We build robot cells and sell them from a catalogue to small factories, labs and training centres. We need a floor-mounted six-axis handling robot arm to load machines and stack parts.

1. Carry 10 kg, with its centre up to 100 mm ahead of the tool face and 50 mm off that face's axis. Work two shifts a day, anywhere within reach.
2. Reach 1,454 mm from the base's turning axis to the wrist centre.
3. Turn at least 150° each way at the base, 170° in forearm roll, 90° in wrist bend and 180° at the tool.
4. Reach 150°/s at the three main axes, 270°/s in roll, 200°/s in bend and 450°/s at the tool.
5. Return to a taught point within 0.1 mm.
6. Take a tool hose of 38 mm outside diameter through forearm and wrist, so that nothing hangs outside to snag.
7. Offer two 8 mm air lines and 16 signal wires near the elbow.
8. Bolt to our pedestals: four M16 bolts on a 270 mm square.
9. Take our tools: eight M4 screws on a 56 mm circle, a 64 mm spigot and one 4 mm pin.
10. Plug into our control cabinet, which supplies 220 V three-phase motor power and 24 V for brakes, through two size 16 B rectangular connectors.
11. Meet IP54.
12. Hold its pose when power fails, and still know its position when power returns.
13. If the control fails, stop the three main axes mechanically before the links collide.
14. Weigh no more than 200 kg and hang safely from a crane for installation.
15. Let a fitter find every axis's zero with hand tools.

We expect to sell 400 a year. Our shop machines, grinds, cuts gears, works sheet metal, welds, moulds and prints. Outside suppliers cover founding, forging, die casting, extrusion, heat treatment, gear grinding, plating, electronics and standard drive parts.

The designer's answer:

## What the load asks of each joint

The payload weighs 98 N. The tool face sits 97 mm from the bend axis, so the load's centre is √(197² + 50²) = 203 mm away and asks 20 N m of the bend. Stretched level, the payload asks 98 × 1.48 = 145 N m of the shoulder. The links add about 370 N m, an estimate until they are weighed. The elbow sees about 190 N m on the same basis.

Mass far out is expensive: 1 kg at the wrist centre asks 9.81 × 1.284 = 12.6 N m of the shoulder.

The links are 170 mm forward, 614 mm for the lower arm, then 640 mm along and 200 mm above the elbow. Reach is 170 + 614 + √(640² + 200²) = 1,454 mm.

## Where motors and lines go

| Choice | Taken | Alternative | Why it loses |
|---|---|---|---|
| Waist | Hollow reducer, motor beside it | Motor in line | It fills the axis, so nine lines must loop outside |
| Elbow | Motor on the joint | Motor at the shoulder with a push rod | It saves 4.55 × 9.81 × 0.614 = 27 N m, but the rod reaches dead centre within 180°; I want 230° for work near the base |
| Wrist drives | Two motors at the forearm's rear, belts in the fork | Motor on the tool axis | A 60 mm motor blocks the hose |
| | | Concentric tubes from the elbow | Between a 72 mm reducer bore and a 50 mm hose way, 11 mm a side must hold two tubes, bearings and leads |

The hose passes a 50 mm liner, a 48 mm gap between the wrist's ears and a 44 mm flange bore. One ear's face lies only 21 mm from the tool axis, so a centred hose has 42 mm.

## Six drives against their loads

| Axis | Motor | Ratio | Load, N m | Rated, N m | Motor speed, rpm |
|---|---|---|---|---|---|
| Waist | 2 kW | 32.5 × 100/28 = 116 | inertia | 490 | 3,270 at 169°/s |
| Shoulder | 2 kW | 121 | about 515 | 572 at 5 rpm, 412 at 15 | 3,410 at 169°/s |
| Elbow | 1 kW | 121 | about 190 | 231 at 5 rpm, 167 at 15 | 3,410 at 169°/s |
| Roll | 200 W | 50 × 62/40 = 77.5 | 20 plus wrist | 34 | 3,890 at 301°/s |
| Bend | 100 W | 100 × 24/20 = 120 | 20 plus wrist | 26 | 4,440 at 222°/s |
| Tool | 200 W | 34.8 | 98 × 0.05 = 5 | 20 | 2,990 at 516°/s |

All motors may run to 5,000 rpm. Bend and roll have 6 and 14 N m left for the wrist, still to be weighed. Shoulder and elbow use cycloidal reducers with their own main bearings. The shoulder motor gives 6.4 × 121 = 774 N m before losses, so the reducer sets the limit. The drives cap each motor's peak current at what its reducer bears to start and stop: 1,225/116 = 10.6 N m at the waist motor, 1,029/121 = 8.5 N m at the shoulder's, 412/121 = 3.4 N m at the elbow's.

At 15 rpm both loads exceed the ratings. Before release, shoulder and elbow need larger reducers, sized for a two-shift cycle that has still to be worked out, and new seats for them in the castings, with both joints' stops moved outward to clear them. The model still has the present reducers, seats and stop positions.

Six M14 screws at a mean radius of 46 mm join the lower arm to the shoulder. At 80 kN each and friction of 0.15 they hold 6 × 80 × 0.15 × 46 = 3,300 N m, against a 1,029 N m start or stop.

## Turning the tool round an open centre

A belt in the left beam turns a 2:1 bevel pair on the bend axis. A 17-tooth pinion then drives an 88-tooth ring gear around the hose. At 20 N m the tooth force is 20/0.0352 = 570 N. A crossed roller bearing, 70 × 100 × 13, carries the flange.

An eccentric sleeve closes the spur mesh to 0.03 mm after assembly. That gives 0.03/35.2 = 0.85 mrad; the bevels' 0.02 mm adds 0.23 mrad. At 50 mm off the axis this is 0.05 mm, half the repeatability allowance.

The bevel shaft lies on the bend axis, so bending also turns the tool, by 17/34 × 17/88 = 0.097° for each degree. The control cancels this with the tool's motor.

## Lines that survive the turning

Nine lines lie coiled under the base's deck, rise through a 39 mm bore and are gripped by a rubber gland in the waist. Over 740 mm of free length, 167° is at most 226° a metre; the cables are specified for 360°.

Five lines continue in a 24 mm braid. Clips in the waist, lower arm and elbow give each joint its own length. A bow in the lower arm holds over 100 mm where leaning forward draws 90. Across the roll axis, the wrist motors' leads lie in a wave between two ties.

## Stops, zero and power loss

The waist's lug meets a 20 mm steel pin in a polyurethane sleeve. At 1,225 N m and 170 mm the force is 7.2 kN. Acting 12 mm above the pin's root, it gives 7,200 × 12/785 = 110 MPa. That is the drive's push alone. At 169°/s the payload, 1.65 m out, carries ½ × 10 × 4.87² = 119 J; stopped within the sleeve's 8 mm it adds 15 kN on average, and the links add more. Polyurethane stops also limit shoulder and elbow. All three axes' stops must be sized for the whole arm's energy before release.

Every motor has a brake and an absolute encoder, backed by two lithium cells behind a hatch. Reamed 4 mm holes at each joint take a pin or gauge for zero.

## Materials and processes at 400 a year

| Pieces | Material | Process |
|---|---|---|
| Base | Cast iron | Sand cast, milled |
| Waist, lower arm | Ductile iron | Cored sand casting, milled |
| Elbow, forearm, wrist, their cast covers | A356 | Cored sand casting, milled |
| Gears made in house | 16MnCr5 | Hobbed, case-hardened; tool-drive flanks ground outside |
| Tool flange, retainer | C45 | Turned; laser-cut and milled; nickel |
| Shafts, stop pin, sleeves, tube, caps, pulleys | Steel or 6061 | Turned |
| Guide bush | Acetal | Turned |
| Battery board | FR4 | Etched and soldered outside |
| Plates, sheet covers, clamp ring, bracket | S235 | Laser-cut, bracket also bent; zinc, powder, paint or blackened |
| Cable liner | PA12 | Powder sintered |
| Lead guard | PA6-GF30 | Injection moulded |
| Gland and hatch grommets | Rubber | Laser-cut sheet |

Sand casting gives hollow links with cable ways inside. It asks for draft, generally 1.5°, and 3 mm of stock on machined faces. Iron stays at the slow, heavy end; aluminium starts at the elbow. The liner's hood and lead slots suit sintering without a mould.

Motors, reducers, belts, bevel gears, bearings, seals and connectors are bought.

## Building and servicing it

The waist, with its reducer, goes on to the base. Tube, harness and gland follow, then motor 1, the shoulder drive and the lower arm. The elbow is built on a bench with both its drives. Forearm and liner follow, then the bench-built wrist, which slides into the fork before its pivot cap, motors and belts. Covers close last.

Grommets and cuffs are slit, so a finished harness can be changed. Changing the roll belt means unplugging the wrist leads, drawing back their guard and zeroing axes 4 to 6.

## Check against the brief

| Need | Verdict |
|---|---|
| 10 kg, two shifts | Static load within the 5 rpm ratings on estimated weights, at the shoulder by just 57 N m, so weigh the links; **missed** for steady fast work at full stretch, which exceeds the 15 rpm ratings and shortens reducer life |
| Reach | Met: 1,454 mm |
| Ranges | Met: ±167° base, ±190° roll, 105° and 130° bend, ±210° tool |
| Speeds | Gearing and motor speeds allow 169, 301, 222 and 516°/s; with 10 kg to be tested |
| 0.1 mm return | To be tested |
| 38 mm hose | Met for passage: 42 mm at the narrowest, centred on the tool axis; bending life to be tested |
| Air and signals | Met: two 8 mm lines, 16 wires |
| Pedestal, tool, cabinet | Met: four 18 mm holes on a 270 mm square; eight M4 on 56 mm, 64 mm spigot, 4 mm pin hole; two 16 B connectors, one for 220 V and 24 V, one for the encoders |
| IP54 | To be tested |
| Power loss | Brakes and battery fitted; to be tested |
| Mechanical stops | Fitted; to be sized for full-speed impact, then tested |
| 200 kg, crane | Likely: estimates total about 176 kg before the larger reducers, so weigh the first arm. Two threaded holes in the waist take M12 eye bolts, each good for 240 kg at up to 45° (DIN 580); balance on the crane to be worked out, then tested |
| Hand zeroing | Pin holes at all six joints; a plain pin sets waist and bend, but the other four need two-pin gauges, not drawn yet |
| 400 a year | Processes chosen for it; not costed |

Weak spots still open:
- The waist trough has drain holes and an open-holed side plate, so its plugs and gland must seal themselves; order the plugs to IP54 at least.
- The wrist's left pivot relies on its sealed bearing alone; the 4 mm gap outside it needs a second seal.
- The ring gear's grinding allowance has no reserve if it leaves hardening more than 0.1 mm out of round; measure each before grinding, and raise the allowance if need be.
- After a full-speed crash, stop pin and buffers are replaced; the pin comes out only with the waist lifted off the base. The resized stop must let it out with the waist in place.

design.py (build123d, millimetres) builds the pieces and their assembly, and ends with product, the parts list, where each made piece names the folder of its shop programs. Part 1 of 5:

FILE: design.py
"""Six-axis handling robot arm with a hollow wrist: 10 kg payload, 1454 mm reach.

Each link is drawn in its own frame: x forward, y to the robot's left, z up.
"""
import math
from functools import cache
from typing import NamedTuple

from build123d import *


# ---------------------------------------------------------------- axes
SHOULDER_X, SHOULDER_Z = 170, 447  # axis 2 from axis 1 and from the floor
ARM_LENGTH = 614  # axis 2 to axis 3
ROLL_Z = 200  # axis 3 to axis 4
WRIST_X = 640  # axis 3 to axis 5, along the forearm
LEAN, RAISE, BEND = 15.5, 19, 88

BASE = Rot(0, 0, -90)
ARM = BASE * Pos(SHOULDER_X, 0, SHOULDER_Z) * Rot(0, -LEAN, 0)
ELBOW = ARM * Pos(0, 0, ARM_LENGTH) * Rot(0, LEAN - RAISE, 0)
FOREARM = ELBOW * Pos(0, 0, ROLL_Z)
WRIST = FOREARM * Pos(WRIST_X, 0, 0) * Rot(0, BEND - 90, 0)  # the flange looks along -z

FRONT, BACK, LEFT, RIGHT, UP, DOWN = (1, 0, 0), (-1, 0, 0), (0, 1, 0), (0, -1, 0), (0, 0, 1), (0, 0, -1)
DRAFT = 1.5  # on cast walls
STOCK = 3  # on cast faces that are machined
LEAD = 0.5  # lead-in chamfers
SLIP = 0.03  # a pilot is so much smaller than its bore, and a large spigot twice as much
PRESS = 0.02  # a pressed ring is so much larger than its seat
FLOAT = 0.3  # end play of a floating bearing
O_RING, O_RING_GAP = 2, 1.6  # cord, and the height to which it is squeezed
PITCH = {3: 0.5, 4: 0.7, 5: 0.8, 6: 1, 8: 1.25, 10: 1.5, 12: 1.75, 14: 2}
CLEAR = {3: 3.4, 4: 4.5, 5: 5.5, 6: 6.6, 8: 9, 10: 11, 14: 15.5}
HEAD = {3: 5.5, 4: 7, 5: 8.5, 6: 10, 8: 13, 10: 16, 14: 21}  # ISO 4762


# ---------------------------------------------------------------- outlines and plain bodies
def polar(r, angle):
    return r * math.cos(math.radians(angle)), r * math.sin(math.radians(angle))


def slanted(angle):
    """The direction that lies so far above the forward one."""
    x, z = polar(1, angle)
    return x, 0, z


def across(out):
    """The two directions in which places on a face that looks along out are given."""
    if sum(map(bool, out)) > 1:
        level = next(Vector(v) for v in (LEFT, FRONT, UP) if not Vector(v).dot(Vector(out)))
        return [level, Vector(out).cross(level)]
    return [Vector(*v) for v in ((LEFT, UP) if out[0] else (FRONT, UP) if out[1] else (FRONT, LEFT))]


def spots(centre, out, places):
    u, v = across(out)
    return [Vector(centre) + u * a + v * b for a, b in places]


def circle(centre, out, pcd, angles, start=0):
    """Places on a bolt circle: so many at even steps, or at the listed angles."""
    angles = [start + 360 * k / angles for k in range(angles)] if isinstance(angles, int) else angles
    return spots(centre, out, [polar(pcd / 2, a) for a in angles])


def corners(u, v):
    return [(u, v), (-u, v), (-u, -v), (u, -v)]


def facing(at, out):
    """The place of a part whose z looks along out."""
    return Location(Plane(Vector(at), x_dir=across(out)[0], z_dir=out))


def wrapped(circles):
    """The outline of a band laid anticlockwise round circles (x, y, r); a negative r is a hollow, 0 a corner."""
    runs = []
    for (x0, y0, r0), (x1, y1, r1) in zip(circles, circles[1:] + circles[:1]):
        a = math.atan2(y1 - y0, x1 - x0) - math.acos((r0 - r1) / math.hypot(x1 - x0, y1 - y0))
        runs.append((a, (x0 + r0 * math.cos(a), y0 + r0 * math.sin(a)), (x1 + r1 * math.cos(a), y1 + r1 * math.sin(a))))
    edges = []
    for (x, y, r), (a0, _, end), (a1, start, stop) in zip(circles, runs[-1:] + runs, runs):
        if r:
            middle = a0 + ((a1 - a0) % math.tau if r > 0 else -((a0 - a1) % math.tau)) / 2
            edges.append(Edge.make_three_point_arc(end, (x + r * math.cos(middle), y + r * math.sin(middle)), start))
        edges.append(Edge.make_line(start, stop))
    return Face(Wire(edges))


def rounded(points, inset=0):
    """The outline through anticlockwise corners (x, y, radius), or the one that lies inset within it."""
    circles = []
    for before, (x, y, r), after in zip(points[-1:] + points, points, points[1:] + points[:1]):
        a, b = (Vector(x - before[0], y - before[1]).normalized(), Vector(after[0] - x, after[1] - y).normalized())
        side = 1 if a.cross(b).Z > 0 else -1
        r = max(r - side * inset, 3) if r and inset else r
        inward = Vector(-a.Y - b.Y, a.X + b.X) / (1 + a.dot(b))
        circles.append((x + inward.X * (side * r + inset), y + inward.Y * (side * r + inset), side * r))
    return wrapped(circles)


def oblong(x0, x1, y0, y1, r=0):
    return rounded([(x0, y0, r), (x1, y0, r), (x1, y1, r), (x0, y1, r)])


def disc(x, y, r):
    return Face(Wire.make_circle(r, Plane((x, y, 0))))


def laid(outline, axis, level):
    """An outline stood square to an axis: its own x and y become (y, z), (x, z) or (x, y)."""
    return outline.moved(Location({"x": Plane.YZ.offset(level), "y": Plane.XZ.offset(-level), "z": Plane.XY.offset(level)}[axis]))


def prism(outline, axis, start, end, draft=0, edge=0):
    """An outline extruded along an axis; it narrows by draft, and the rim at its end has the radius edge."""
    face, way = laid(outline, axis, start), Vector(*{"x": FRONT, "y": LEFT, "z": UP}[axis]) * (end - start)
    face = face if face.normal_at().dot(way) > 0 else -face
    solid = Solid.extrude_taper(face, way, draft) if draft else Solid.extrude(face, way)
    return solid.fillet(edge, solid.faces().sort_by(Axis((0, 0, 0), way))[-1].edges()) if edge else solid


def parted(outline, axis, low, high, parting=0, draft=DRAFT, edge=0):
    """A cast block with draft both ways from the parting."""
    return prism(outline, axis, parting, low, draft, edge).fuse(prism(outline, axis, parting, high, draft, edge))


def rod(at, out, d, length):
    return Solid.make_cylinder(d / 2, length, Plane(facing(at, out)))


def spun(profile, at=(0, 0, 0), out=UP):
    """A body of revolution from its half section (r, height)."""
    section = Face(Wire.make_polygon([(r, 0, z) for r, z in profile]))
    return Solid.revolve(section, 360, Axis.Z).moved(facing(at, out))


def cut(*tools):
    add(list(tools), mode=Mode.SUBTRACT)


def blend(builder, radius, where=lambda middle: True):
    """Rounds the seams that the last feature made, where their middles meet a condition."""
    fillet([e for e in builder.edges(Select.NEW) if where(e @ 0.5)], radius)


# ---------------------------------------------------------------- machined features
class Flat(NamedTuple):
    """A milled face: its middle, the way it looks, its two sizes, and the height cleared over it. With a corner radius it is a pocket;
    via: the way from which the cutter comes, if its flank cuts the face."""
    name: str
    at: tuple
    out: tuple
    size: tuple
    rise: float
    corner: float = 0
    via: tuple = ()

    def tools(self):
        u, v = self.size[0] / 2, self.size[1] / 2
        return [prism(oblong(-u, u, -v, v, self.corner), "z", 0, self.rise).moved(facing(self.at, self.out))]


class Seat(NamedTuple):
    """A round recess: the middle of its floor, the way it opens, diameter and height. cored: the hole that is there before. A fit has a lead-in at its mouth."""
    name: str
    at: tuple
    out: tuple
    d: float
    rise: float
    cored: float = 0
    fit: bool = False
    lead: bool = True

    def tools(self):
        r = self.d / 2
        mouth = [(r, self.rise - LEAD), (r + LEAD, self.rise)] if self.fit and self.lead else [(r, self.rise)]
        return [spun([(0, 0), (r, 0), *mouth, (0, self.rise)], self.at, self.out)]


class Groove(NamedTuple):
    """A groove for an O-ring in a face: the middle of that face, the way it looks, and the ring's bore."""
    name: str
    at: tuple
    out: tuple
    bore: float
    width: float = 2.5

    @property
    def outer(self):
        return self.bore / 2 + O_RING

    def tools(self):
        inner = self.outer - self.width
        return [spun([(inner, -O_RING_GAP), (self.outer, -O_RING_GAP), (self.outer, 0), (inner, 0)], self.at, self.out)]


class Holes(NamedTuple):
    """Holes that enter at points on a face that looks along out. kind: drill, ream or tap. A tapped hole is drilled three pitches deeper.
    head: diameter of a counterbore whose floor lies at the points; rise: how far metal stands over them."""
    name: str
    points: list
    out: tuple
    d: float
    depth: float
    kind: str = "drill"
    through: bool = False
    head: float = 0
    rise: float = 0
    fine: float = 0
    point: float = 140
    spare: float = 1  # drilled beyond the reamer
    sink: float = 0  # diameter of a countersink

    @property
    def pitch(self):
        return self.fine or PITCH[self.d]

    @property
    def drill(self):
        return round(self.d - self.pitch + 0.001, 2) if self.kind == "tap" else self.d - (0.2 if self.d <= 13 else 0.25) if self.kind == "ream" else self.d

    @property
    def drilled(self):
        return self.depth + (0 if self.through else 3 * self.pitch if self.kind == "tap" else self.spare if self.kind == "ream" else 0)

    def tools(self):
        r, core, wide = self.d / 2, self.drill / 2, max(self.head, self.d) / 2
        top = [(0, self.rise), (wide, self.rise)] + ([(wide, 0), (r, 0)] if self.head else [])
        top = [(0, 0), (self.sink / 2, 0), (r, r - self.sink / 2)] if self.sink else top
        step = [(core, -self.depth), (core, -self.drilled)] if self.drilled > self.depth else []
        point = 0 if self.through or self.point == 180 else core / math.tan(math.radians(self.point / 2))
        tool = spun([*top, (r, -self.depth), *step, (0, -self.drilled - point)])
        return [tool.moved(facing(p, self.out)) for p in self.points]

    def threads(self):
        return [{"male": False, "d": self.d, "pitch": self.pitch, "from": tuple(p), "to": tuple(p - Vector(self.out) * self.depth)} for p in self.points]


def tapped(name, points, out, size, depth, **more):
    return Holes(name, points, out, size, depth, "tap", **more)


def passing(name, points, out, size, depth, sunk=0):
    """Clearance holes for screws; sunk: the depth of a counterbore above them."""
    return Holes(name, points, out, CLEAR[size], depth, through=True, head=HEAD[size] + (1 if size < 8 else 2) if sunk else 0, rise=sunk)


def port(name, at, out, depth, rise=2, through=True):
    """A grease port for a DIN 908 M10 x 1 plug, with its spot face. A grease room is filled on one side of its gears, and lets the old grease out on the other."""
    return Holes(name, [Vector(at)], out, 10, depth, "tap", through=through, head=16, rise=rise, fine=1)


def zero_hole(at, out, depth=8, through=False):
    """Each joint has such a hole in both its links. With the axis at its zero a pin passes through both, or they lie side by side for the two pins of a gauge"""
    return Holes("zero hole", [Vector(at)], out, 4, depth, "ream", through=through, rise=3)


def by_jig(*features):
    """Holes that are drilled in a jig end in the steeper point of a twist drill, and are reamed down to it."""
    return [feature._replace(point=118, spare=0) for feature in features]


def sealed_bore(name, mouth, out, d, depth, cored, fit=True):
    """A bore for a spigot, and the step at its mouth in which the spigot's flange squeezes an O-ring."""
    below = lambda by: tuple(Vector(mouth) - Vector(out) * by)
    return [Seat(name, below(depth), out, d, depth - O_RING_GAP, cored, fit), Seat("O-ring step", below(O_RING_GAP), out, d + 2.4 * O_RING, O_RING_GAP, d)]


def machine(features):
    """Takes the features off the piece that is being built."""
    for feature in features:
        cut(*feature.tools())


class Turned(NamedTuple):
    """A turned shape along z: outside and inside as steps (diameter, from, to). Outer corners have a lead-in chamfer."""
    outside: list
    inside: list = []
    lead: float = LEAD

    def contour(self, steps, sense):
        points = []
        for k, (d, z0, z1) in enumerate(steps):
            r = d / 2
            for z, way, other in ((z0, 1, k - 1), (z1, -1, k + 1)):
                drop = sense * (r - steps[other][0] / 2) if 0 <= other < len(steps) else 9
                points += [(r - sense * self.lead, z), (r, z + way * self.lead)][::way] if d and self.lead and drop > 1.5 * self.lead else [(r, z)]
        return points

    def solid(self):
        z0, z1 = self.outside[0][1], self.outside[-1][2]
        return spun(self.contour(self.outside, 1) + self.contour(self.inside or [(0, z0, z1)], -1)[::-1])


def turned(shape, features=()):
    with BuildPart() as piece:
        add(shape.solid())
        machine(features)
    return piece.part


# ---------------------------------------------------------------- bought drives, and the faces that take them
class Servo(NamedTuple):
    """An AC servo motor with brake and absolute encoder. Its flange face is z = 0, the shaft points along +z, the sockets along +x."""
    frame: float
    spigot: float
    pcd: float
    screw: int
    flange: float
    body: float
    cap: float
    shaft: float
    reach: float
    key: float
    shoulder: float
    socket: float = 0  # from the flange to the power socket


class Dowel(NamedTuple):
    """A diamond pin beside a spigot: the two lands of its head, on y, clock the joint, and their distance from the spigot may stray by 0.07. Its shank is pressed in below z = 0."""
    d: float
    head: float
    shank_d: float
    shank: float
    land: float
    lead: float


# A pin is caught both ways: its head by the floor of the reducer's hole, its shank by the floor of its own or by the head's shoulder
DOWEL, SMALL_DOWEL, DOWEL_PLAY, DOWEL_END_PLAY = Dowel(8, 12, 8, 12, 2.2, 0.8), Dowel(5, 3, 4, 6, 1.4, 0.5), 0.02, 0.3


def pin_hole(pin, at, out):
    return Holes("dowel", [at], out, pin.d + DOWEL_PLAY, pin.head + DOWEL_END_PLAY)


class Cycloidal(NamedTuple):
    """A two-crank cycloidal reducer. The seat of its case is z = 0, the output looks along +z."""
    ring: float
    thick: float
    body: float
    sunk: float
    output: float
    height: float
    pcd: float
    screw: int
    bolt: int
    bolts: list  # radius and angle of the three screws of one cluster
    cranks: tuple  # their distance from the axis, and the radius of the pocket round their spur gears
    dowel: tuple  # radius and angle
    o_ring: int  # it closes that pocket against the arm


MOTOR_130 = Servo(130, 110, 145, 8, 12, 128, 20, 22, 55, 6, 6, 102)
MOTOR_100 = Servo(100, 95, 115, 8, 10, 118, 22, 19, 55, 6, 6, 56)
MOTOR_60 = Servo(60, 50, 70, 4, 6, 88, 17, 11, 30, 4, 4)
MOTOR_40 = Servo(40, 30, 46, 4, 6, 82, 16, 8, 25, 3, 4)
SHOULDER_GEAR = Cycloidal(190, 19, 160, 18, 134, 49, 175, 8, 14, [(49, -18), (40, 16.5), (49, 51)], (36, 23), (52, 72), 122)
ELBOW_GEAR = Cycloidal(146, 20, 122, 18, 100, 42, 134, 6, 10, [(37, -39), (30, -4), (37, 31)], (27, 17), (39, 49.5), 90)
SEAT_Y, MOTOR_Y = -43, 20  # faces for the reducers and the motors of axes 2 and 3
RING_SCREWS = 16
CLIP_BAND, CLIP_LINER = (15, 1), 1.8  # rubber-lined pipe clips hold the harness at the ends of each length that moves
MOTOR_PLATE = 5  # under the three small motors


def clusters(gear, centre, out):
    return spots(centre, out, [polar(r, a + turn) for turn in (0, 180) for r, a in gear.bolts])


def motor_screws(motor, centre, out):
    return circle(centre, out, motor.pcd, 4, 45)


def joint_faces(gear, motor, x, z, face):
    """What a cheek needs to take a reducer on its right and a motor on its left."""
    return [
        Seat("reducer face", (x, SEAT_Y, z), RIGHT, face, 8, gear.body - 8),
        *sealed_bore("reducer bore", (x, SEAT_Y, z), RIGHT, gear.body, gear.sunk + 2, gear.body - 8, fit=False),
        tapped("reducer screws", circle((x, SEAT_Y, z), RIGHT, gear.pcd, RING_SCREWS, 180 / RING_SCREWS), RIGHT, gear.screw, 2 * gear.screw + 5),
        *sealed_bore("motor bore", (x, MOTOR_Y, z), LEFT, motor.spigot, 7, motor.spigot - 14),
        tapped("motor screws", motor_screws(motor, (x, MOTOR_Y, z), LEFT), LEFT, motor.screw, 17),
    ]


def clip_high(d):
    """From a clip's seat to the middle of the bundle that it holds."""
    return d / 2 + CLIP_LINER + CLIP_BAND[1]


def clip_reach(d):
    """From there to its screw."""
    return d / 2 + 9


def clip_seat(at, out):
    return tapped("clip screw", [Vector(at)], out, 6, 12, head=18, rise=3)


def joint_room(gear, motor, x, z):
    """The cored hole through a cheek."""
    r, wide, step = motor.spigot / 2 - 7, gear.body / 2 - 4, MOTOR_Y - SEAT_Y - 24
    return spun([(0, -30), (wide - 1, -30), (wide, 0), (wide, step - 4), (wide - 4, step), (r + 8, step + 4), (r, step + 12), (r, step + 24), (r - 1, step + 54), (0, step + 54)], (x, SEAT_Y, z), LEFT)


# axis 1: hollow cycloidal reducer, carrier on the base, case on the waist
CARRIER_D, CARRIER_Z, CARRIER_TOP = 156, 68, 140
CASE_D, CASE_RING, CASE_Z, CASE_PCD = 182, 222, 116, 204
CARRIER_SCREWS = [a + b for a in (0, 120, 240) for b in (-24, 0, 24)]
CARRIER_PCD = 124
CENTRE_MODULE, CENTRE_TEETH, PINION_TEETH = 1.5, 100, 28
MOTOR_1_ANGLE, MOTOR_1_Z = 114, 205
MOTOR_1 = (*polar(CENTRE_MODULE * (CENTRE_TEETH + PINION_TEETH) / 2, MOTOR_1_ANGLE), MOTOR_1_Z)
TUBE_D, TUBE_SEAL, CARRIER_O_RING = 45, (45, 62, 8), 80
# The nine lines pass through a rubber gland over the tube. Its plate squeezes it on to them, so that it shuts the tube and makes them turn with the waist.
GROMMET_D, GROMMET_BORE, GROMMET_THICK, GROMMET_Z, GROMMET_SQUEEZE = 44, 37, 8, 199.5, 1.5
GLAND_Z, GLAND_SCREWS = GROMMET_Z + GROMMET_THICK - GROMMET_SQUEEZE, [(-31, 0), (31, 0)]
LOOM_D, LOOM_BEND, LOOM_CURL = 30, 40, Vector(-37, -40)  # their loom under the deck, and the centre of its last curl
LOOM_R, LOOM_START = LOOM_CURL.length + LOOM_BEND, 140
LOOM_CLIP = Vector(*polar(LOOM_R, LOOM_START), 24)

# ---------------------------------------------------------------- base
FOOT, FOOT_HEIGHT, ANCHORS = 155, 26, 135
DRUM_R, DRUM_TOP, DRUM_WALL = 149, 164, 7
BOX_BACK, BOX_FRONT, BOX_TOP, BOX_NECK = -295, -220, 146, 100
BASE_PARTING = 8  # the box stands clear of the floor by so much
DECK_Z, DECK = 46, 12
BOTTOM_Z, BOTTOM, BOTTOM_SCREWS = 5, (146, 115), corners(128, 80) + corners(80, 128)  # a plate shuts the hollow under the deck, in a rebate of this depth, half width and corner
STOP_PIN, STOP_PIN_D, STOP_PIN_SUNK, STOP_SLEEVE = Vector(-170, 0, BOX_TOP - 2), 20, 42, (36, 18)  # the stop of axis 1: a steel pin in a polyurethane sleeve
WAIST_LUG, ZERO_1_Z = 36, 157
OUTLET_ANGLE, OUTLET_Z, OUTLET_R = 60, 57, 31  # the old grease of axis 1 leaves under the reducer, through a rib
OUTLET_WAY = (*polar(1, OUTLET_ANGLE), 0)
OUTLET = Vector(*polar(DRUM_R - 1.5, OUTLET_ANGLE), OUTLET_Z)
CARRIER_DOWEL = Vector(*polar(CARRIER_PCD / 2, -60), CARRIER_Z)
LOOM_SCREW = LOOM_CLIP + Vector(*polar(clip_reach(LOOM_D), LOOM_START), clip_high(LOOM_D))
FLOOR_X, FLOOR_WINDOW, FLOOR_SCREWS = -255, (20, 120), corners(24, 137)  # a hand hole under the box, closed by a plate
PLATE_Z = 78  # middle of the connector plate
CONNECTOR_SCREWS = [(y, z) for y in (-139, 0, 139) for z in (-55, 55)]


@cache
def base_body():
    back = BOX_BACK - STOCK - 1
    box = [(back, -FOOT, 4), (BOX_FRONT, -FOOT, 6), (BOX_FRONT, -BOX_NECK, 14), (-90, -BOX_NECK, 0), (-90, BOX_NECK, 0), (BOX_FRONT, BOX_NECK, 14), (BOX_FRONT, FOOT, 6), (back, FOOT, 4)]
    foot = lambda rear: oblong(rear, FOOT, -FOOT + 0.4, FOOT - 0.4, 10)
    with BuildPart() as body:
        add(prism(rounded(box), "z", BASE_PARTING, BOX_TOP, 1, 3))
        add(prism(disc(0, 0, DRUM_R + 0.3), "z", BASE_PARTING, DRUM_TOP, 1, 2))
        blend(body, 8, lambda middle: middle.Z > FOOT_HEIGHT)
        add(prism(foot(BOX_FRONT - 20), "z", BASE_PARTING, FOOT_HEIGHT, DRAFT, 2))
        add(prism(foot(BOX_FRONT + 5), "z", BASE_PARTING, -STOCK, DRAFT))
        with BuildSketch(Plane.XZ):  # root of the drum
            add(rounded([(0, 12, 0), (DRUM_R + 4, 12, 0), (DRUM_R + 4, FOOT_HEIGHT - 0.2, 0), (DRUM_R - 0.5, FOOT_HEIGHT + 1, 4.5), (DRUM_R - 0.5, FOOT_HEIGHT + 8, 0), (0, FOOT_HEIGHT + 8, 0)]))
        revolve(axis=Axis.Z)
        with BuildSketch(Plane.XZ):  # well for the reducer, round its pedestal
            inner, floor = DRUM_R - DRUM_WALL, DECK_Z + DECK
            add(rounded([(0, CARRIER_Z + 4 + STOCK, 0), (CARRIER_D / 2 + 7, CARRIER_Z + 4 + STOCK, 2), (CARRIER_D / 2 + 10, floor, 5), (inner - 4, floor, 8), (inner - 2, DRUM_TOP + 1, 0), (0, DRUM_TOP + 1, 0)]))
        revolve(axis=Axis.Z, mode=Mode.SUBTRACT)
        add(prism(oblong(CARRIER_D / 2, DRUM_R - 4, -13, 13), "z", DECK_Z, OUTLET_Z + 12, 3, 3).rotate(Axis.Z, OUTLET_ANGLE))
    return body.part


def floor_window(margin=0):
    u, v = (size + margin for size in FLOOR_WINDOW)
    return oblong(FLOOR_X - u, FLOOR_X + u, -v, v, 10)


@cache
def base_room():
    """The hollow under the deck and in the connector box."""
    with BuildPart() as room:
        add(prism(disc(0, 0, DRUM_R - DRUM_WALL - 1), "z", -STOCK, DECK_Z - 2, DRAFT, 8))
        add(prism(oblong(-68, 68, BOTTOM_Z + 5, DECK_Z - 2.5, 8), "x", BOX_FRONT + 20, -70))
        add(prism(oblong(-BOX_NECK + 9, BOX_NECK - 9, 14, BOX_TOP - 7, 8), "x", BOX_FRONT - 20, -DRUM_R - 2, 0, 6))
        add(prism(oblong(-FOOT + 9, FOOT - 9, 14.5, BOX_TOP - 6.5, 8), "x", BOX_BACK + 10, BOX_FRONT - 9, 0, 6))
        add(prism(oblong(-FOOT + 22, FOOT - 22, PLATE_Z - 49, PLATE_Z + 49, 10), "x", BOX_BACK - STOCK - 4, BOX_BACK + 14))
        add(rod((0, 0, 20), UP, TUBE_D - 5, CARRIER_Z - 12))
        add(prism(floor_window(), "z", BASE_PARTING - 4, 20))
        cut(prism(wrapped([(STOP_PIN.X, 0, 22), (-DRUM_R, 0, 22)]), "z", BOX_TOP, STOP_PIN.Z - STOP_PIN_SUNK - 7))  # boss for the stop
        cut(prism(disc(LOOM_SCREW.X, LOOM_SCREW.Y, 9), "z", DECK_Z, LOOM_SCREW.Z - 2, DRAFT))
    return room.part


TUBE_SCREWS = circle((0, 0, DECK_Z), DOWN, 64, 4, OUTLET_ANGLE - 45)
CARRIER_HOLES = passing("carrier screws", circle((0, 0, CARRIER_Z - 12), DOWN, CARRIER_PCD, CARRIER_SCREWS), DOWN, 10, 20, sunk=14)  # their heads lie within the deck, clear of the loom
ANCHOR_HOLES = Holes("anchor holes", spots((0, 0, 0), DOWN, corners(ANCHORS, ANCHORS)), DOWN, 18, FOOT_HEIGHT + 1, through=True)  # for M16
BASE_CUTS = [
    Flat("foot", (-42, 0, 0), DOWN, (402, 2 * FOOT + 4), STOCK + 1),
    Flat("rebate for the bottom plate", (0, 0, BOTTOM_Z), DOWN, (2 * BOTTOM[0], 2 * BOTTOM[0]), BOTTOM_Z, BOTTOM[1]),
    tapped("bottom plate screws", spots((0, 0, BOTTOM_Z), DOWN, BOTTOM_SCREWS), DOWN, 4, 8),
    Seat("seat for the tube's flange", (0, 0, DECK_Z), DOWN, 78, 4, TUBE_D - 5),
    *sealed_bore("tube bore", (0, 0, DECK_Z), DOWN, TUBE_D, CARRIER_Z + 1 - DECK_Z, TUBE_D - 5),
    CARRIER_HOLES,
    tapped("tube screws", TUBE_SCREWS, DOWN, 4, 9),
    Holes("dowel holes", spots((0, 0, 0), DOWN, [(100, -ANCHORS), (100, ANCHORS)]), DOWN, 12, 14, "ream"),
    Seat("pedestal", (0, 0, CARRIER_Z + 4), UP, CARRIER_D + 24, STOCK + 1, TUBE_D - 5),
    Seat("carrier seat", (0, 0, CARRIER_Z), UP, CARRIER_D, 4, TUBE_D - 5, fit=True),
    Seat("O-ring recess", (0, 0, CARRIER_Z - O_RING_GAP), UP, CARRIER_O_RING + 2 * O_RING, O_RING_GAP, TUBE_D - 5),
    Holes("carrier dowel", [CARRIER_DOWEL], UP, DOWEL.shank_d, DOWEL.shank, "ream"),
    Holes("grease outlet", [Vector(*polar(OUTLET_R, OUTLET_ANGLE), CARRIER_Z)], UP, 8, CARRIER_Z - OUTLET_Z, through=True),
    Seat("seat of the stop's sleeve", tuple(STOP_PIN), UP, STOP_SLEEVE[0] + 1, 8),
    Holes("stop pin", [STOP_PIN], UP, STOP_PIN_D, STOP_PIN_SUNK, "ream"),
    Holes("way for a drift", [STOP_PIN], UP, 8, STOP_PIN_SUNK + 9, through=True),
    clip_seat(LOOM_SCREW, DOWN)._replace(depth=20, through=True),
    tapped("floor plate screws", spots((FLOOR_X, 0, BASE_PARTING), DOWN, FLOOR_SCREWS), DOWN, 4, 11, through=True),
    Flat("connector face", (BOX_BACK, 0, PLATE_Z), BACK, (2 * FOOT + 4, BOX_TOP + 4), STOCK + 4),
    tapped("plate screws", spots((BOX_BACK, 0, PLATE_Z), BACK, CONNECTOR_SCREWS), BACK, 5, 12, through=True),
]
OUTLET_THREAD = tapped("drain screw", [OUTLET], OUTLET_WAY, 14, 13, rise=3, fine=1.5)
BASE_HOLES = by_jig(Holes("grease channel", [OUTLET], OUTLET_WAY, OUTLET_THREAD.drill, DRUM_R - OUTLET_R + 1, rise=3), OUTLET_THREAD, zero_hole((DRUM_R - 3, 0, ZERO_1_Z), FRONT, through=True))


def make_base():
    with BuildPart() as base:
        add(base_body())
        cut(base_room())
        machine([*BASE_CUTS, *BASE_HOLES, ANCHOR_HOLES])
    return base.part


# ---------------------------------------------------------------- waist
SKIRT_R, SKIRT_Z, SKIRT_TOP, SKIRT_TAIL = 176, 168, 200, 45
CONE_FOOT, CONE_TOP = (3, 0, SKIRT_R - 6, SKIRT_TOP + 6), (62, 9, 31, 368)  # x, y, radius and height at which the skirt's cone starts, and runs out in the cheek
CHEEK_R, CHEEK_WIDE = 101, 74
TROUGH_R, TROUGH_FRONT, TROUGH_Z, TROUGH_TOP = 262, -120, 187, 286
POD_Y = -163
POD = [(-212, TROUGH_Z, 28), (17, TROUGH_Z, 32), (17, 245, 40), (-22, TROUGH_TOP - 3, 50), (-212, TROUGH_TOP - 1, 4)]
POD_SCREWS = [(-204, 277), (-120, 277), (-38, 274), (7, 213), (-67, 194), (-172, 194)]
TROUGH = [(TROUGH_FRONT, POD_Y - 2, 0), (TROUGH_FRONT, 150, 12), (-214, 150, 20), (-TROUGH_R - 32, 0, TROUGH_R), (-212, POD_Y - 2, 0)]
LID_SCREWS = [(-128, -148), (-128, -50), (-128, 50), (-130, 141), (-208, 139), (-250, 22), (-236, -88), (-206, -150)]
WAIST_WALL, WAIST_FLOOR = 7, 192
WEB_Y, WEB_X, WEB_R = (-80, -70), -15, 50  # a web with a hollow front edge, between the pod and the cable window, ties the back of the cone to the spigot
CONDUIT_D, CONDUIT_SOCKET, CONDUIT_Y = 30, 34, -143
CONDUIT_FOOT, CONDUIT_TILT = Vector(1, CONDUIT_Y, 254), 14
CONDUIT_WAY = slanted(90 - CONDUIT_TILT)
BUNDLE_D, POD_CLIP = 24, Vector(-95, CONDUIT_Y, 218)  # the five lines to the elbow in their tight braid, and the place of their first clip
POD_SCREW = POD_CLIP + Vector(0, clip_high(BUNDLE_D), clip_reach(BUNDLE_D))
# The stops of axis 2: a lug on the lower arm meets a polyurethane buffer on a cast block. The front block stands further back, to free the whole range
LEAN_RANGE, OVERRUN, LUG_SIDES, LUG_R = (-90, 155), 0.3, (-9, 31), 115
BUFFER, BUFFER_Y, BLOCK = (20, 8), -56, (36, 24)
LIFTING_EYES, EYE_BOSS = [Vector(-98, -30, TROUGH_TOP), Vector(105, 0, 535)], 19  # for two DIN 580 eye bolts M12, which come off before work
SPIGOT_R, GEAR_ROOF, WELL_FRONT = 114, 182, 48
WAIST_PORTS = [
    port("axis 1 grease inlet", (-80, 0, WAIST_FLOOR - 2), UP, 10, 3),
    port("axis 2 grease inlet", (SHOULDER_X + 28, -12, SHOULDER_Z + CHEEK_R - 8), UP, 27, 8),
]


def cone(wall):
    """The skirt, which rounds over into a cone that leans toward the shoulder."""
    rows = [(0, 0, SKIRT_R, SKIRT_Z), (0, 0, SKIRT_R, SKIRT_TOP - 12), (0.7, 0, SKIRT_R - 1.5, SKIRT_TOP - 3), CONE_FOOT, CONE_TOP]
    return Solid.make_loft([Wire.make_circle(r - wall, Plane((x, y, z), x_dir=LEFT, z_dir=UP)) for x, y, r, z in rows], ruled=True)


def cone_blend():
    """It fills the corner between the cone and the cheek's face."""
    sections, face, sunk = [], SEAT_Y - 0.6, 0.5
    for share, r in ((0.02, 5), (0.18, 24), (0.34, 40), (0.5, 48), (0.66, 50), (0.82, 50)):
        x, y, wide, z = (a + share * (b - a) for a, b in zip(CONE_FOOT, CONE_TOP))
        centre = Vector(x + math.sqrt((wide - sunk + r) ** 2 - (y - face + r) ** 2), face - r, z)
        inward = (Vector(x, y, z) - centre).normalized()
        arc = Edge.make_three_point_arc(*(centre + way.normalized() * r for way in (inward, inward + Vector(LEFT), Vector(LEFT))))
        sections.append(Wire([arc, *Wire.make_polygon([arc @ 1, arc @ 1 + Vector(0, 5, 0), Vector((arc @ 0).X - 4, face + 5, z), arc @ 0], close=False).edges()]))
    return Solid.make_loft(sections)


def trough_round(wall):
    """The trough's bottom rounds up into its back."""
    return prism(disc(0, 0, TROUGH_R + 9 - wall), "z", 320, TROUGH_Z - 4 + wall, edge=36 - wall)


def abutment(end):
    """The seat of the rear (0) or the front (1) buffer, and the way it looks."""
    sense = (-1, 1)[end]
    angle = LEAN_RANGE[end] + sense * OVERRUN
    seat = Vector(SHOULDER_X, 0, SHOULDER_Z) + Vector(LUG_SIDES[end] + sense * BUFFER[1], BUFFER_Y, LUG_R).rotate(Axis.Y, angle)
    return seat, slanted(180 * end - angle)


def abutment_outline(end, root=0):
    """The block behind that seat; root: how far it runs on toward the hub."""
    (seat, out), (length, width) = abutment(end), BLOCK
    near, far = (-width / 2 - root, width / 2) if end else (-width / 2, width / 2 + root)
    return oblong(-length, STOCK + 1, *sorted((-near, -far)), 3).moved(Pos(seat.X, seat.Z) * Rot(0, 0, math.degrees(math.atan2(out[2], out[0]))))


def cheek(inset=0):
    return wrapped([(24 + inset, 174, 0), (168 - inset, 174, 0), (330, 165, -160 - inset), (SHOULDER_X, SHOULDER_Z, CHEEK_R - inset), (-8, 420, -75 - inset), (24 + inset, 330, 0)])


@cache
def waist_body():
    x, y, _ = MOTOR_1
    with BuildPart() as body:
        add(prism(cheek(), "y", 0, SEAT_Y - 1, DRAFT, 4))
        add(prism(cheek(), "y", 0, CHEEK_WIDE, DRAFT, 8))
        cut(prism(rounded([(MOTOR_Y + 1, 422, 12), (CHEEK_WIDE + 4, 374, 0), (CHEEK_WIDE + 4, 560, 0), (MOTOR_Y + 1, 560, 0)]), "x", 0, 300))
        cut(prism(oblong(0, SHOULDER_X + 70, SHOULDER_Z - 70, 560, 10), "y", MOTOR_Y + 1, CHEEK_WIDE + 4, -DRAFT))  # room for motor 2
        add(cone(0))
        add(cone_blend())
        add(prism(disc(-SKIRT_TAIL, 0, SKIRT_R - 6), "z", SKIRT_Z, TROUGH_Z + 2))
        add(parted(disc(SHOULDER_X, SHOULDER_Z, CHEEK_R - 4), "y", SEAT_Y - STOCK, 1))
        add(prism(disc(SHOULDER_X, SHOULDER_Z, 84), "y", 0, MOTOR_Y + STOCK, DRAFT))
        for end in (0, 1):
            add(parted(abutment_outline(end, 18), "y", SEAT_Y - 0.5, 10))
            add(prism(abutment_outline(end), "y", 0, BUFFER_Y - BUFFER[0] / 2 - 1, DRAFT))
        eye = LIFTING_EYES[1]
        add(parted(oblong(eye.X - EYE_BOSS, eye.X + EYE_BOSS, eye.Z - 50, eye.Z + 2, 3), "y", -EYE_BOSS, EYE_BOSS))
        add(parted(oblong(-TROUGH_R - 20, TROUGH_FRONT, TROUGH_Z - 3, TROUGH_TOP + STOCK + 3, 6), "y", POD_Y - STOCK, 160, draft=1) & prism(rounded(TROUGH), "z", 170, 310) & trough_round(0))
        add(prism(rounded(POD), "y", POD_Y - STOCK + 0.5, 0, -1))
        add(prism(oblong(TROUGH_FRONT - 10, -78, TROUGH_TOP - 10, TROUGH_TOP + STOCK - 1, 3), "y", POD_Y - 2, -2, -1))  # pad for the vice
        add(parted(oblong(-34, 18, 215, 258, 16), "y", POD_Y - 1, 1))  # boss for the conduit
        add(rod((0, 0, CASE_Z - STOCK), UP, 2 * SPIGOT_R, SKIRT_Z - CASE_Z + 5))
        add(prism(wrapped([(x, y, 35), (x, 0, 35)]), "z", CARRIER_TOP - 5, SKIRT_Z + 2))
        add(parted(oblong(DRUM_R + 9, SKIRT_R - 3, BOX_TOP + 4, SKIRT_Z + 4, 2), "y", -WAIST_LUG / 2, WAIST_LUG / 2))  # stop lug
    return body.part


@cache
def waist_room():
    """The well of motor 1, the hollow cone and cheek, the trough and the pod."""
    x, y, _ = MOTOR_1
    with BuildPart() as room:
        add(prism(cheek(9), "y", SEAT_Y + 8, CHEEK_WIDE - 8) & prism(oblong(0, 300, WAIST_FLOOR + 0.5, 368), "y", -60, 60))
        cut(prism(disc(SHOULDER_X, SHOULDER_Z, CHEEK_R), "y", -60, 60), prism(abutment_outline(1, 24), "y", -60, -14))
        add(cone(WAIST_WALL + 2) & prism(oblong(TROUGH_FRONT + 2, 120, POD_Y + 13, 200), "z", WAIST_FLOOR, 340))  # the trough's front wall and the pod's rim stand on the floor
        add(prism(oblong(TROUGH_FRONT + 1, WELL_FRONT, WAIST_FLOOR + 1, 400, 8), "y", -14, SKIRT_R + 20))
        add(prism(rounded(TROUGH, WAIST_WALL), "z", TROUGH_Z + 6, TROUGH_TOP - 10) & trough_round(WAIST_WALL + 1))
        add(prism(rounded(TROUGH, 16), "z", TROUGH_TOP - 14, TROUGH_TOP + 12))
        add(prism(rounded(POD, 14), "y", POD_Y - 12, POD_Y + 14))
        cut(prism(oblong(TROUGH_FRONT, WEB_X, WAIST_FLOOR - 2, TROUGH_TOP - 8) - disc(WEB_X, WAIST_FLOOR + WEB_R - 1, WEB_R), "y", *WEB_Y))
        add(prism(rounded(POD, 7), "y", POD_Y + 12, WEB_Y[0]))
        add(prism(oblong(WEB_Y[1], 10, WAIST_FLOOR + 10, TROUGH_TOP - 22, 10), "x", TROUGH_FRONT - 20, -50))
        cut(prism(oblong(POD_SCREW.X - 9, POD_SCREW.X + 9, WAIST_FLOOR - 2, POD_SCREW.Z + 9, 8), "y", POD_SCREW.Y + 1, POD_SCREW.Y + 19), rod(POD_SCREW + Vector(0, 2, 0), RIGHT, 15, 4))
        cut(rod((x, y, 185), UP, MOTOR_130.pcd + 18, MOTOR_1_Z + STOCK - 185) & Solid.make_box(134, 134, 60, Plane((x - 67, y - 67, 170))))
        add(rod((0, 0, 197), UP, TUBE_D + 7, 14))
        cut(rod((0, 0, 185), UP, 76, 20), rod(CONDUIT_FOOT - Vector(CONDUIT_WAY) * 16, CONDUIT_WAY, CONDUIT_SOCKET + 9, 40))
        cut(*(rod((u, v, 200), UP, 12, GLAND_Z + 2 - 200) for u, v in GLAND_SCREWS))
        add(rod((0, 0, 190), UP, GROMMET_BORE - 4, 21))
    return room.part


@cache
def waist_gear_room():
    """The room of the axis 1 reducer and its gears, and the hollow under the skirt and its tail."""
    x, y, _ = MOTOR_1
    with BuildPart() as room:
        add(spun([(SPIGOT_R, SKIRT_Z), (SKIRT_R - 8, SKIRT_Z), (SKIRT_R - 10, WAIST_FLOOR - 8), (SPIGOT_R, WAIST_FLOOR - 8)]))
        add(prism(disc(-SKIRT_TAIL, 0, SKIRT_R - 14), "z", SKIRT_Z, WAIST_FLOOR - 8, 5) - rod((0, 0, CASE_Z), UP, 2 * SPIGOT_R + 10, WAIST_FLOOR))
        cut(rod((x, y, 160), UP, 124, 40), prism(oblong(140, 200, -24, 24), "z", 160, 200), *(prism(oblong(100, TROUGH_R, -4, 4), "z", 160, 200).rotate(Axis.Z, a) for a in (45, 180, 240, 300)))
        cut(prism(oblong(-60, 40, -SKIRT_R, POD_Y + 10), "z", WAIST_FLOOR - 13, 200))  # the wall under the side face
        add(spun([(0, CASE_Z - STOCK), (CASE_D / 2 - 4, CASE_Z - STOCK), (CASE_D / 2 - 4, CARRIER_TOP + 4), (CASE_D / 2 + 12, CARRIER_TOP + 14), (CASE_D / 2 + 12, GEAR_ROOF - 6), (CASE_D / 2 + 6, GEAR_ROOF), (0, GEAR_ROOF)]))
        add(rod((x, y, CARRIER_TOP + 3), UP, 53, 45))
        add(rod((x, y, GEAR_ROOF - 2), UP, MOTOR_130.spigot - 8, MOTOR_1_Z + STOCK - GEAR_ROOF + 2))
        add(rod((0, 0, 170), UP, TUBE_D - 1, 22))
    return room.part


@cache
def shoulder_room():
    return joint_room(SHOULDER_GEAR, MOTOR_130, SHOULDER_X, SHOULDER_Z)


CASE_SCREWS = circle((0, 0, CASE_Z), DOWN, CASE_PCD, 8, MOTOR_1_ANGLE + 22.5)
WAIST_CUTS = [
    Seat("case face", (0, 0, CASE_Z), DOWN, 2 * SPIGOT_R + 6, STOCK + 1, CASE_D - 8),
    *sealed_bore("case bore", (0, 0, CASE_Z), DOWN, CASE_D, CARRIER_TOP + 2 - CASE_Z, CASE_D - 8, fit=False),
    tapped("case screws", CASE_SCREWS, DOWN, 10, 18),
    Seat("seal seat", (0, 0, GEAR_ROOF + TUBE_SEAL[2]), DOWN, TUBE_SEAL[1], TUBE_SEAL[2], TUBE_D - 1, fit=True),
    Seat("room for the tube", (0, 0, GROMMET_Z - 4), DOWN, TUBE_D + 5, GROMMET_Z - 4 - GEAR_ROOF - TUBE_SEAL[2], GROMMET_BORE - 4),
    Seat("cable bore", (0, 0, GLAND_Z), DOWN, GROMMET_BORE, GLAND_Z - GROMMET_Z + 4, GROMMET_BORE - 4),
    Holes("pads for the gland plate", spots((0, 0, GLAND_Z + 3), UP, GLAND_SCREWS), UP, 20, 3, point=180),
    Flat("motor 2 face", (SHOULDER_X, MOTOR_Y, SHOULDER_Z), LEFT, (136, 136), STOCK + 1, 10),
    *joint_faces(SHOULDER_GEAR, MOTOR_130, SHOULDER_X, SHOULDER_Z, 2 * CHEEK_R + 6),
    *(Flat("buffer seat", tuple(seat - Vector(0, 1, 0)), out, (BUFFER[0] + 4, BLOCK[1] + 2), STOCK + 1, via=RIGHT) for seat, out in map(abutment, (0, 1))),
    clip_seat(POD_SCREW, RIGHT),
    Flat("side face", (-98, POD_Y, 246), RIGHT, (250, 120), 14, 10),
    tapped("side plate screws", spots((0, POD_Y, 0), RIGHT, POD_SCREWS), RIGHT, 4, 14),
    Flat("lid face", (-195, -6, TROUGH_TOP), UP, (156, 326), STOCK + 5),
    Flat("pad for the vice", (-98, -88, TROUGH_TOP), UP, (56, 172), STOCK + 3, 10),
    tapped("lid screws", spots((0, 0, TROUGH_TOP), UP, LID_SCREWS), UP, 4, 12, through=True),
    Flat("motor 1 face", MOTOR_1, UP, (138, 138), STOCK + 1, 10),
    *sealed_bore("motor 1 bore", MOTOR_1, UP, MOTOR_130.spigot, 7, MOTOR_130.spigot - 8),
    tapped("motor 1 screws", motor_screws(MOTOR_130, MOTOR_1, UP), UP, 8, 15),
    tapped("lifting eye", LIFTING_EYES[:1], UP, 12, 26, through=True),
    tapped("lifting eye", LIFTING_EYES[1:], UP, 12, 22, head=30, rise=4),
    *WAIST_PORTS,
]
GROMMET_SEAT = Seat("grommet seat", (0, 0, GROMMET_Z), UP, GROMMET_D, GROMMET_THICK)  # cut from behind, through the cable bore
WAIST_DRAINS = spots((0, 0, WAIST_FLOOR + 2), UP, [(-150, -105), (-150, 105), (-225, -30), (-225, 30)])
WAIST_HOLES = by_jig(Holes("drains", WAIST_DRAINS, UP, 6.6, 28, through=True), Holes("conduit socket", [CONDUIT_FOOT], CONDUIT_WAY, CONDUIT_SOCKET, 24, rise=34))
WAIST_LAST_HOLES = by_jig(
    *(tapped("buffer stud", [seat], out, 6, 12) for seat, out in map(abutment, (0, 1))),
    tapped("gland screws", spots((0, 0, GLAND_Z), UP, GLAND_SCREWS), UP, 4, 9),
    zero_hole((SKIRT_R - 3, 0, ZERO_1_Z), FRONT, 16, True),
    zero_hole((SHOULDER_X + CHEEK_R - 1, -12, SHOULDER_Z), FRONT),
)


def make_waist():
    with BuildPart() as waist:
        add(waist_body())
        for room in (waist_room(), waist_gear_room(), shoulder_room()):
            cut(room)
        machine([*WAIST_CUTS, GROMMET_SEAT, *WAIST_HOLES, *WAIST_LAST_HOLES])
    return waist.part


# ---------------------------------------------------------------- lower arm
ARM_BACK, ARM_PARTING, ARM_WALL = -70, -76, 7
HUB_2_R, HUB_3_R = 97, 76
HUBS = [(SHOULDER_GEAR, 0), (ELBOW_GEAR, ARM_LENGTH)]
ARM_OUTLINE = [(0, 0, HUB_2_R), (398, 325, -410), (0, ARM_LENGTH, HUB_3_R), (333, 305, 480)]
# the crowned outer face: height along the arm, x and y of its ridge, radius across
CROWN = [(-110, 0, -120, 700), (0, -5, -125, 520), (170, -55, -140, 190), (310, -78, -145, 150), (460, -58, -140, 160), (614, -5, -123, 380), (700, 0, -118, 500)]
HUB_2_FLOOR, HUB_3_FLOOR = -112, -103
SCOOPS = [[(0, 0, 88), (-44, 136, 38)], [(0, ARM_LENGTH, 67), (-50, 488, 32)]]
CLAMPS = [(-60, 202, 17), (-68, 412, -10)]  # x, height and slant
CLAMP_Y, CLAMP_SCREWS = -143, [(-21, 0), (21, 0)]
ARM_CLIP, CLIP_SLANT = Vector(-48, -120, 480), 10  # the bundle's clip in the upper scoop
CLIP_SCREW = ARM_CLIP + Vector(-clip_reach(BUNDLE_D), clip_high(BUNDLE_D), 0).rotate(Axis.Y, CLIP_SLANT)
LUGS = [oblong(*LUG_SIDES, LUG_R - 11, LUG_R + 11, 3), oblong(4, 32, 496, 532, 4)]  # they meet the stops beyond the ranges, before the links meet
ZERO_3_WAY = slanted(135)


def crown(wall):
    sections = []
    for z, x, y, r in CROWN:
        drop = 125**2 / (2 * r)
        ridge = Edge.make_bezier((x - 125, y + wall + drop, z), (x, y + wall - drop, z), (x + 125, y + wall + drop, z))
        sections.append(Wire([ridge, *Wire.make_polygon([ridge @ 1, (x + 125, -30, z), (x - 125, -30, z), ridge @ 0], close=False).edges()]))
    return Solid.make_loft(sections)


def clamp_screws(x, z, slant):
    return [Vector(x, CLAMP_Y, z) + Vector(u, 0, v).rotate(Axis.Y, -slant) for u, v in CLAMP_SCREWS]


@cache
def arm_body():
    outline = wrapped(ARM_OUTLINE)
    with BuildPart() as body:
        add(prism(outline, "y", ARM_PARTING, -160, DRAFT) & crown(0))
        fillet(body.faces().sort_by(SortBy.AREA).filter_by(GeomType.BSPLINE)[-1].edges(), 3)
        add(prism(outline, "y", ARM_PARTING, ARM_BACK, DRAFT, 3))
        add([prism(lug, "y", ARM_PARTING, SEAT_Y - 5, DRAFT, 2) for lug in LUGS])
        add([prism(disc(p.X, p.Z, 8), "y", -125, CLAMP_Y - 2, 4) for clamp in CLAMPS for p in clamp_screws(*clamp)])
    return body.part


def hub_recesses():
    """Where the reducers sink into the arm."""
    return [prism(disc(0, z, gear.body / 2 - 2), "y", ARM_BACK + 1, SEAT_Y - gear.height + 6, 4, 4) for gear, z in HUBS]


@cache
def arm_room():
    """The cable way inside the arm and the two scoops that open it."""
    inner = wrapped([(x, z, r - ARM_WALL - 2) for x, z, r in ARM_OUTLINE])
    with BuildPart() as room:
        add(prism(inner, "y", ARM_BACK - ARM_WALL - 1, -160, DRAFT) & crown(ARM_WALL) & prism(oblong(-200, 120, 70, ARM_LENGTH - 55), "y", 0, -200))
        add([prism(wrapped(scoop), "y", floor + 2, -170, 1) for scoop, floor in zip(SCOOPS, (HUB_2_FLOOR, HUB_3_FLOOR))])
        for z, gear, floor in ((0, SHOULDER_GEAR, HUB_2_FLOOR), (ARM_LENGTH, ELBOW_GEAR, HUB_3_FLOOR)):
            r, height = gear.body / 2 + 4, ARM_BACK - floor + 2
            cut(spun([(0, 0), (r + 26, 0), (r + 8, height - 12), (r - 1, height), (0, height)], (0, ARM_BACK, z), RIGHT))
        cut(prism(disc(CLIP_SCREW.X, CLIP_SCREW.Z, 9), "y", ARM_BACK, CLIP_SCREW.Y - 2, DRAFT))
        cut(prism(oblong(LUG_SIDES[0] - 8, LUG_SIDES[1] + 30, HUB_2_R - 10, LUG_R + 19, 8), "y", ARM_BACK, ARM_BACK - 18))  # metal behind the lug
    return room.part

def hub_faces(gear, z, floor, wide, outlet):
    """The grease that goes in beside the motor passes through the reducer, and leaves by the outlet in the hub."""
    seat = SEAT_Y - gear.height
    return [
        Seat("room for the reducer's screws", (0, ARM_BACK - 2, z), LEFT, gear.ring + 11, STOCK, gear.body - 4),
        Seat("room for the reducer's case", (0, seat + 3, z), LEFT, gear.body + 3, ARM_BACK - seat - 2),
        Seat("output seat", (0, seat, z), LEFT, gear.output, 3, fit=True),
        Groove("O-ring groove", (0, seat, z), LEFT, gear.o_ring),
        Holes("dowel hole", [hub_dowel(gear, z)], LEFT, DOWEL.shank_d, DOWEL.shank, "ream"),
        Seat("seat for the screw heads", (0, floor, z), RIGHT, wide, 4),
        passing("output screws", clusters(gear, (0, floor, z), RIGHT), RIGHT, gear.bolt, seat - floor + 1),
        tapped("grease outlet", [outlet], RIGHT, 10, seat - floor + 3, through=True, fine=1),
    ]


def hub_dowel(gear, z):
    return spots((0, SEAT_Y - gear.height, z), RIGHT, [polar(*gear.dowel)])[0]


HUB_OUTLETS = [Vector(13, HUB_2_FLOOR, -49), Vector(10, HUB_3_FLOOR, ARM_LENGTH + 35)]
ARM_CUTS = [
    *hub_faces(SHOULDER_GEAR, 0, HUB_2_FLOOR, 172, HUB_OUTLETS[0]),
    *hub_faces(ELBOW_GEAR, ARM_LENGTH, HUB_3_FLOOR, 130, HUB_OUTLETS[1]),
    tapped("clamp screws", [p for clamp in CLAMPS for p in clamp_screws(*clamp)], RIGHT, 5, 16, through=True, head=18, rise=3),
    clip_seat(CLIP_SCREW, RIGHT),
]
TOOLING_HOLES = Holes("tooling holes", spots((0, ARM_BACK, 0), LEFT, [(-64, 136), (-24, 136), (-58, 511), (-18, 511)]), LEFT, 9, ARM_WALL + 3, through=True)
ARM_HOLES = by_jig(zero_hole((HUB_2_R - 1, -85, 0), FRONT), zero_hole(Vector(0, -85, ARM_LENGTH) + Vector(ZERO_3_WAY) * (HUB_3_R - 1), ZERO_3_WAY, 6))


def make_lower_arm():
    with BuildPart() as arm:
        add(arm_body())
        cut(arm_room(), *hub_recesses())
        machine([*ARM_CUTS, *ARM_HOLES, TOOLING_HOLES])
    return arm.part


# ---------------------------------------------------------------- elbow
BARREL_R, BARREL_BACK, BARREL_FRONT = 82, 100, 278
BARREL_COLLAR = (161, 271)  # diameter and start of the narrow band before the forearm
NECK = [(0, 0, 82), (66, -70, 12), (262, 139, 10), (262, 190, 0), (122, 190, 0), (78, 124, -42)]
DUCT_Y = -128
DUCT = [(120, 104, 18), (182, 104, 26), (242, 160, 40), (242, 252, 30), (114, 257, 24)]
HOOD = [(116, 104, 20), (182, 104, 26), (242, 160, 40), (242, 252, 30), (100, 258, 36), (104, 150, 60)]
HOOD_RISE = [(-STOCK, 0), (8, 0.5), (22, 2.5), (34, 7), (43, 14), (49, 24), (52, 38)]  # height over the joint face, and how far the dome has drawn in
HOOD_WALL, HOOD_NECK = 4, (54, 41)
HOOD_LIP = 126  # behind this x a lip closes the hood where it overhangs the duct
HOOD_SCREWS, HOOD_SEAT = [(233, 216), (232, 174), (177, 113.5), (125, 172), (128, 245), (205, 244.5)], 32
HOOD_MOUTH, HOOD_TILT = Vector(103, -148, 94), 31
HOOD_WAY = (-math.sin(math.radians(HOOD_TILT)), 0, -math.cos(math.radians(HOOD_TILT)))
HATCH, HATCH_D, HATCH_PCD, HATCH_BORE, HATCH_SEAT, HATCH_THICK = (150, MOTOR_Y, 78), 68, 56, 38, 46, 6  # cable outlet on the left
ELBOW_CLIP, ELBOW_CLIP_SLANT = Vector(146, DUCT_Y - clip_high(BUNDLE_D), 141), 32  # under the hood the bundle ends in a boot, which this clip grips
ELBOW_CLIP_SCREW = ELBOW_CLIP + Vector(0, clip_high(BUNDLE_D), 0) + Vector(slanted(ELBOW_CLIP_SLANT - 90)) * clip_reach(BUNDLE_D)
BRACKET_PAD, BRACKET_SCREWS = (211, -86, 210), [(0, -6), (0, 8)]  # for the connectors of the wrist's leads
ELBOW_EARTH = (146, -86, 234)
USER_X, USER_Y, USER_Z = 115, -112, (186, 210, 234)  # two air ports and a socket in the duct's back
ELBOW_PORT = (24, -12, -77)
ELBOW_PORTS = [port("grease inlet", ELBOW_PORT, DOWN, 30, 7)]
ELBOW_STOP_R, ELBOW_STOPS = 92, (19, 98)
STOP_D, STOP_BUSH, STOP_HIGH, STOP_SUNK = 22, 17, 14, 10  # the stops of axis 3: a polyurethane collar on a steel bush, which stands in a bore and is clamped by an M10 screw
ELBOW_BUFFERS = circle((0, SEAT_Y, 0), RIGHT, 2 * ELBOW_STOP_R, ELBOW_STOPS)
# axis 4: large-bore strain wave unit and its belt
ROLL_SEAT_X, ROLL_RING, ROLL_BODY, ROLL_PCD, ROLL_OUTPUT, ROLL_BORE = 262, 150, 126, 139, 112, 72
ROLL_INPUT_X, ROLL_OUTPUT_X = 208, 284
ROLL_BEARING, ROLL_BEARING_X = (100, 116, 8), 162
LOBE_R, LOBE_FRONT, ROLL_BELT_X = 50, 148, 128
ZERO_4_WAY = (0, *polar(1, -30))


class Belt(NamedTuple):
    """An HTD toothed belt: pitch, width, teeth of the loop, of the motor's pulley and of the driven one."""
    pitch: int
    width: int
    teeth: int
    small: int
    large: int

    @property
    def radii(self):
        return self.small * self.pitch / math.tau, self.large * self.pitch / math.tau

    @property
    def span(self):
        (r1, r2), c = self.radii, self.teeth * self.pitch / 3
        for _ in range(20):
            a = math.asin((r1 - r2) / c)
            c = (self.teeth * self.pitch - r1 * (math.pi + 2 * a) - r2 * (math.pi - 2 * a)) / (2 * math.cos(a))
        return c


ROLL_BELT, BEND_BELT, TURN_BELT = Belt(5, 9, 100, 40, 62), Belt(3, 9, 180, 20, 24), Belt(3, 9, 250, 22, 74)
MOTOR_4_Y = ROLL_BELT.span
BELT_CASE = [(0, ROLL_Z, BARREL_R), (MOTOR_4_Y, ROLL_Z, LOBE_R)]
BELT_COVER_SCREWS = [*(polar(BARREL_R - 7, a) for a in (90, 150, 210, 270)), *((MOTOR_4_Y + polar(LOBE_R - 6, a)[0], polar(LOBE_R - 6, a)[1]) for a in (-60, 60))]
ROLL_PLATE_SCREWS = corners(13, 39)


@cache
def elbow_body():
    with BuildPart() as body:
        add(rod((BARREL_BACK - STOCK, 0, ROLL_Z), FRONT, 2 * BARREL_R, BARREL_FRONT - BARREL_BACK + 2 * STOCK))
        add(parted(wrapped(NECK), "y", SEAT_Y + 1, MOTOR_Y - 1, edge=9))
        blend(body, 14)
        add(prism(rounded(DUCT), "y", DUCT_Y - STOCK, 0, -4))
        blend(body, 12)
        add(parted(oblong(160, 206, ROLL_Z + 60, ROLL_Z + BARREL_R + 14, 5), "y", -30, 30, edge=4))  # pad for accessories
        blend(body, 6)
        add(prism(wrapped([(x, z, r - 0.5) for x, z, r in BELT_CASE]), "x", BARREL_BACK - STOCK, LOBE_FRONT + STOCK))
        add(prism(disc(0, 0, 77), "y", 0, SEAT_Y - STOCK, DRAFT))
        add([prism(disc(x, z, r), "y", 0, MOTOR_Y + STOCK, DRAFT) for x, z, r in ((0, 0, 69), (HATCH[0], HATCH[2], HATCH_D / 2 + 1))])
        add([parted(disc(p.X, p.Z, 16), "y", SEAT_Y - 2.5, 8) for p in ELBOW_BUFFERS])
        add(prism(oblong(130, 184, 84, 125, 10), "y", 0, -70, DRAFT, 8))  # cable way
        cut(prism(disc(0, ROLL_Z, BARREL_R + 20) - disc(0, ROLL_Z, BARREL_COLLAR[0] / 2), "x", BARREL_COLLAR[1], BARREL_FRONT + 2 * STOCK + 1))
    return body.part


def clip_lug():
    x, _, z = ELBOW_CLIP_SCREW
    return wrapped([(x, z, 9), (x, DUCT[0][1] + 3, 9)])


@cache
def elbow_room():
    """The barrel's bore, the belt case, the duct and the hollow neck."""
    x, _, z = HATCH
    with BuildPart() as room:
        add(prism(wrapped([(x, z, r - 7) for x, z, r in NECK[:3]] + [(250, 170, 0), (132, 170, 0), (78, 124, -49)]), "y", SEAT_Y + 8, MOTOR_Y - 8))
        cut(prism(disc(0, 0, 78), "y", -60, 60), prism(oblong(ELBOW_PORT[0] - 14, ELBOW_PORT[0] + 14, -90, -60), "y", -60, 60), *(prism(disc(p.X, p.Z, 15), "y", -60, -3) for p in ELBOW_BUFFERS))
        add(prism(rounded(DUCT, 4), "y", DUCT_Y + 14, -20))
        add(prism(oblong(137, 177, 91, 125, 6), "y", -62, -10))
        cut(rod((0, 0, ROLL_Z), FRONT, 2 * BARREL_R - 3, 300), prism(oblong(-12, 12, -17, 17, 6), "z", -28, 2).moved(facing(BRACKET_PAD, RIGHT)),
            rod(Vector(ELBOW_EARTH) - Vector(0, 2, 0), LEFT, 11, 22))
        cut(prism(oblong(100, USER_X + 14, USER_Z[0] - 14, USER_Z[2] + 14), "y", -130, -60))
        add(prism(rounded(DUCT, 14), "y", DUCT_Y - 12, DUCT_Y + 16))
        cut(prism(clip_lug(), "y", DUCT_Y - STOCK, DUCT_Y + 18))
        steps = [(BARREL_BACK - 12, 68), (BARREL_BACK + 14, 68), (BARREL_BACK + 18, 74), (ROLL_BEARING_X - 5, 74), (ROLL_BEARING_X - 3, 54),
                 (ROLL_BEARING_X + 9, 54), (ROLL_BEARING_X + 11, 74), (232, 74), (240, 60), (ROLL_SEAT_X + 3, 60), (ROLL_SEAT_X + 3, 73), (BARREL_FRONT + 12, 73)]
        add(spun([(0, steps[0][0]), *((r, h) for h, r in steps), (0, steps[-1][0])], (0, 0, ROLL_Z), FRONT))
        add(prism(wrapped([(10, ROLL_Z, 65), (MOTOR_4_Y, ROLL_Z, LOBE_R - 13)]), "x", BARREL_BACK - 12, LOBE_FRONT - 9))
        add(prism(wrapped([(MOTOR_4_Y - 2, ROLL_Z, 22), (MOTOR_4_Y + 2, ROLL_Z, 22)]), "x", LOBE_FRONT - 10, LOBE_FRONT + 12))
        add(prism(oblong(122, 155, ROLL_Z - 38, ROLL_Z + 26, 8), "y", -99, -30))  # way for the leads of motors 5 and 6
        add(prism(oblong(118, 140, ROLL_Z - 34, ROLL_Z + 34, 8), "y", -79, -30))
        add(rod((x, 0, z), LEFT, HATCH_BORE, MOTOR_Y + 14))
    return room.part


@cache
def elbow_joint_room():
    return joint_room(ELBOW_GEAR, MOTOR_100, 0, 0)


ROLL_SCREWS = circle((ROLL_SEAT_X, 0, ROLL_Z), FRONT, ROLL_PCD, 12, 15)
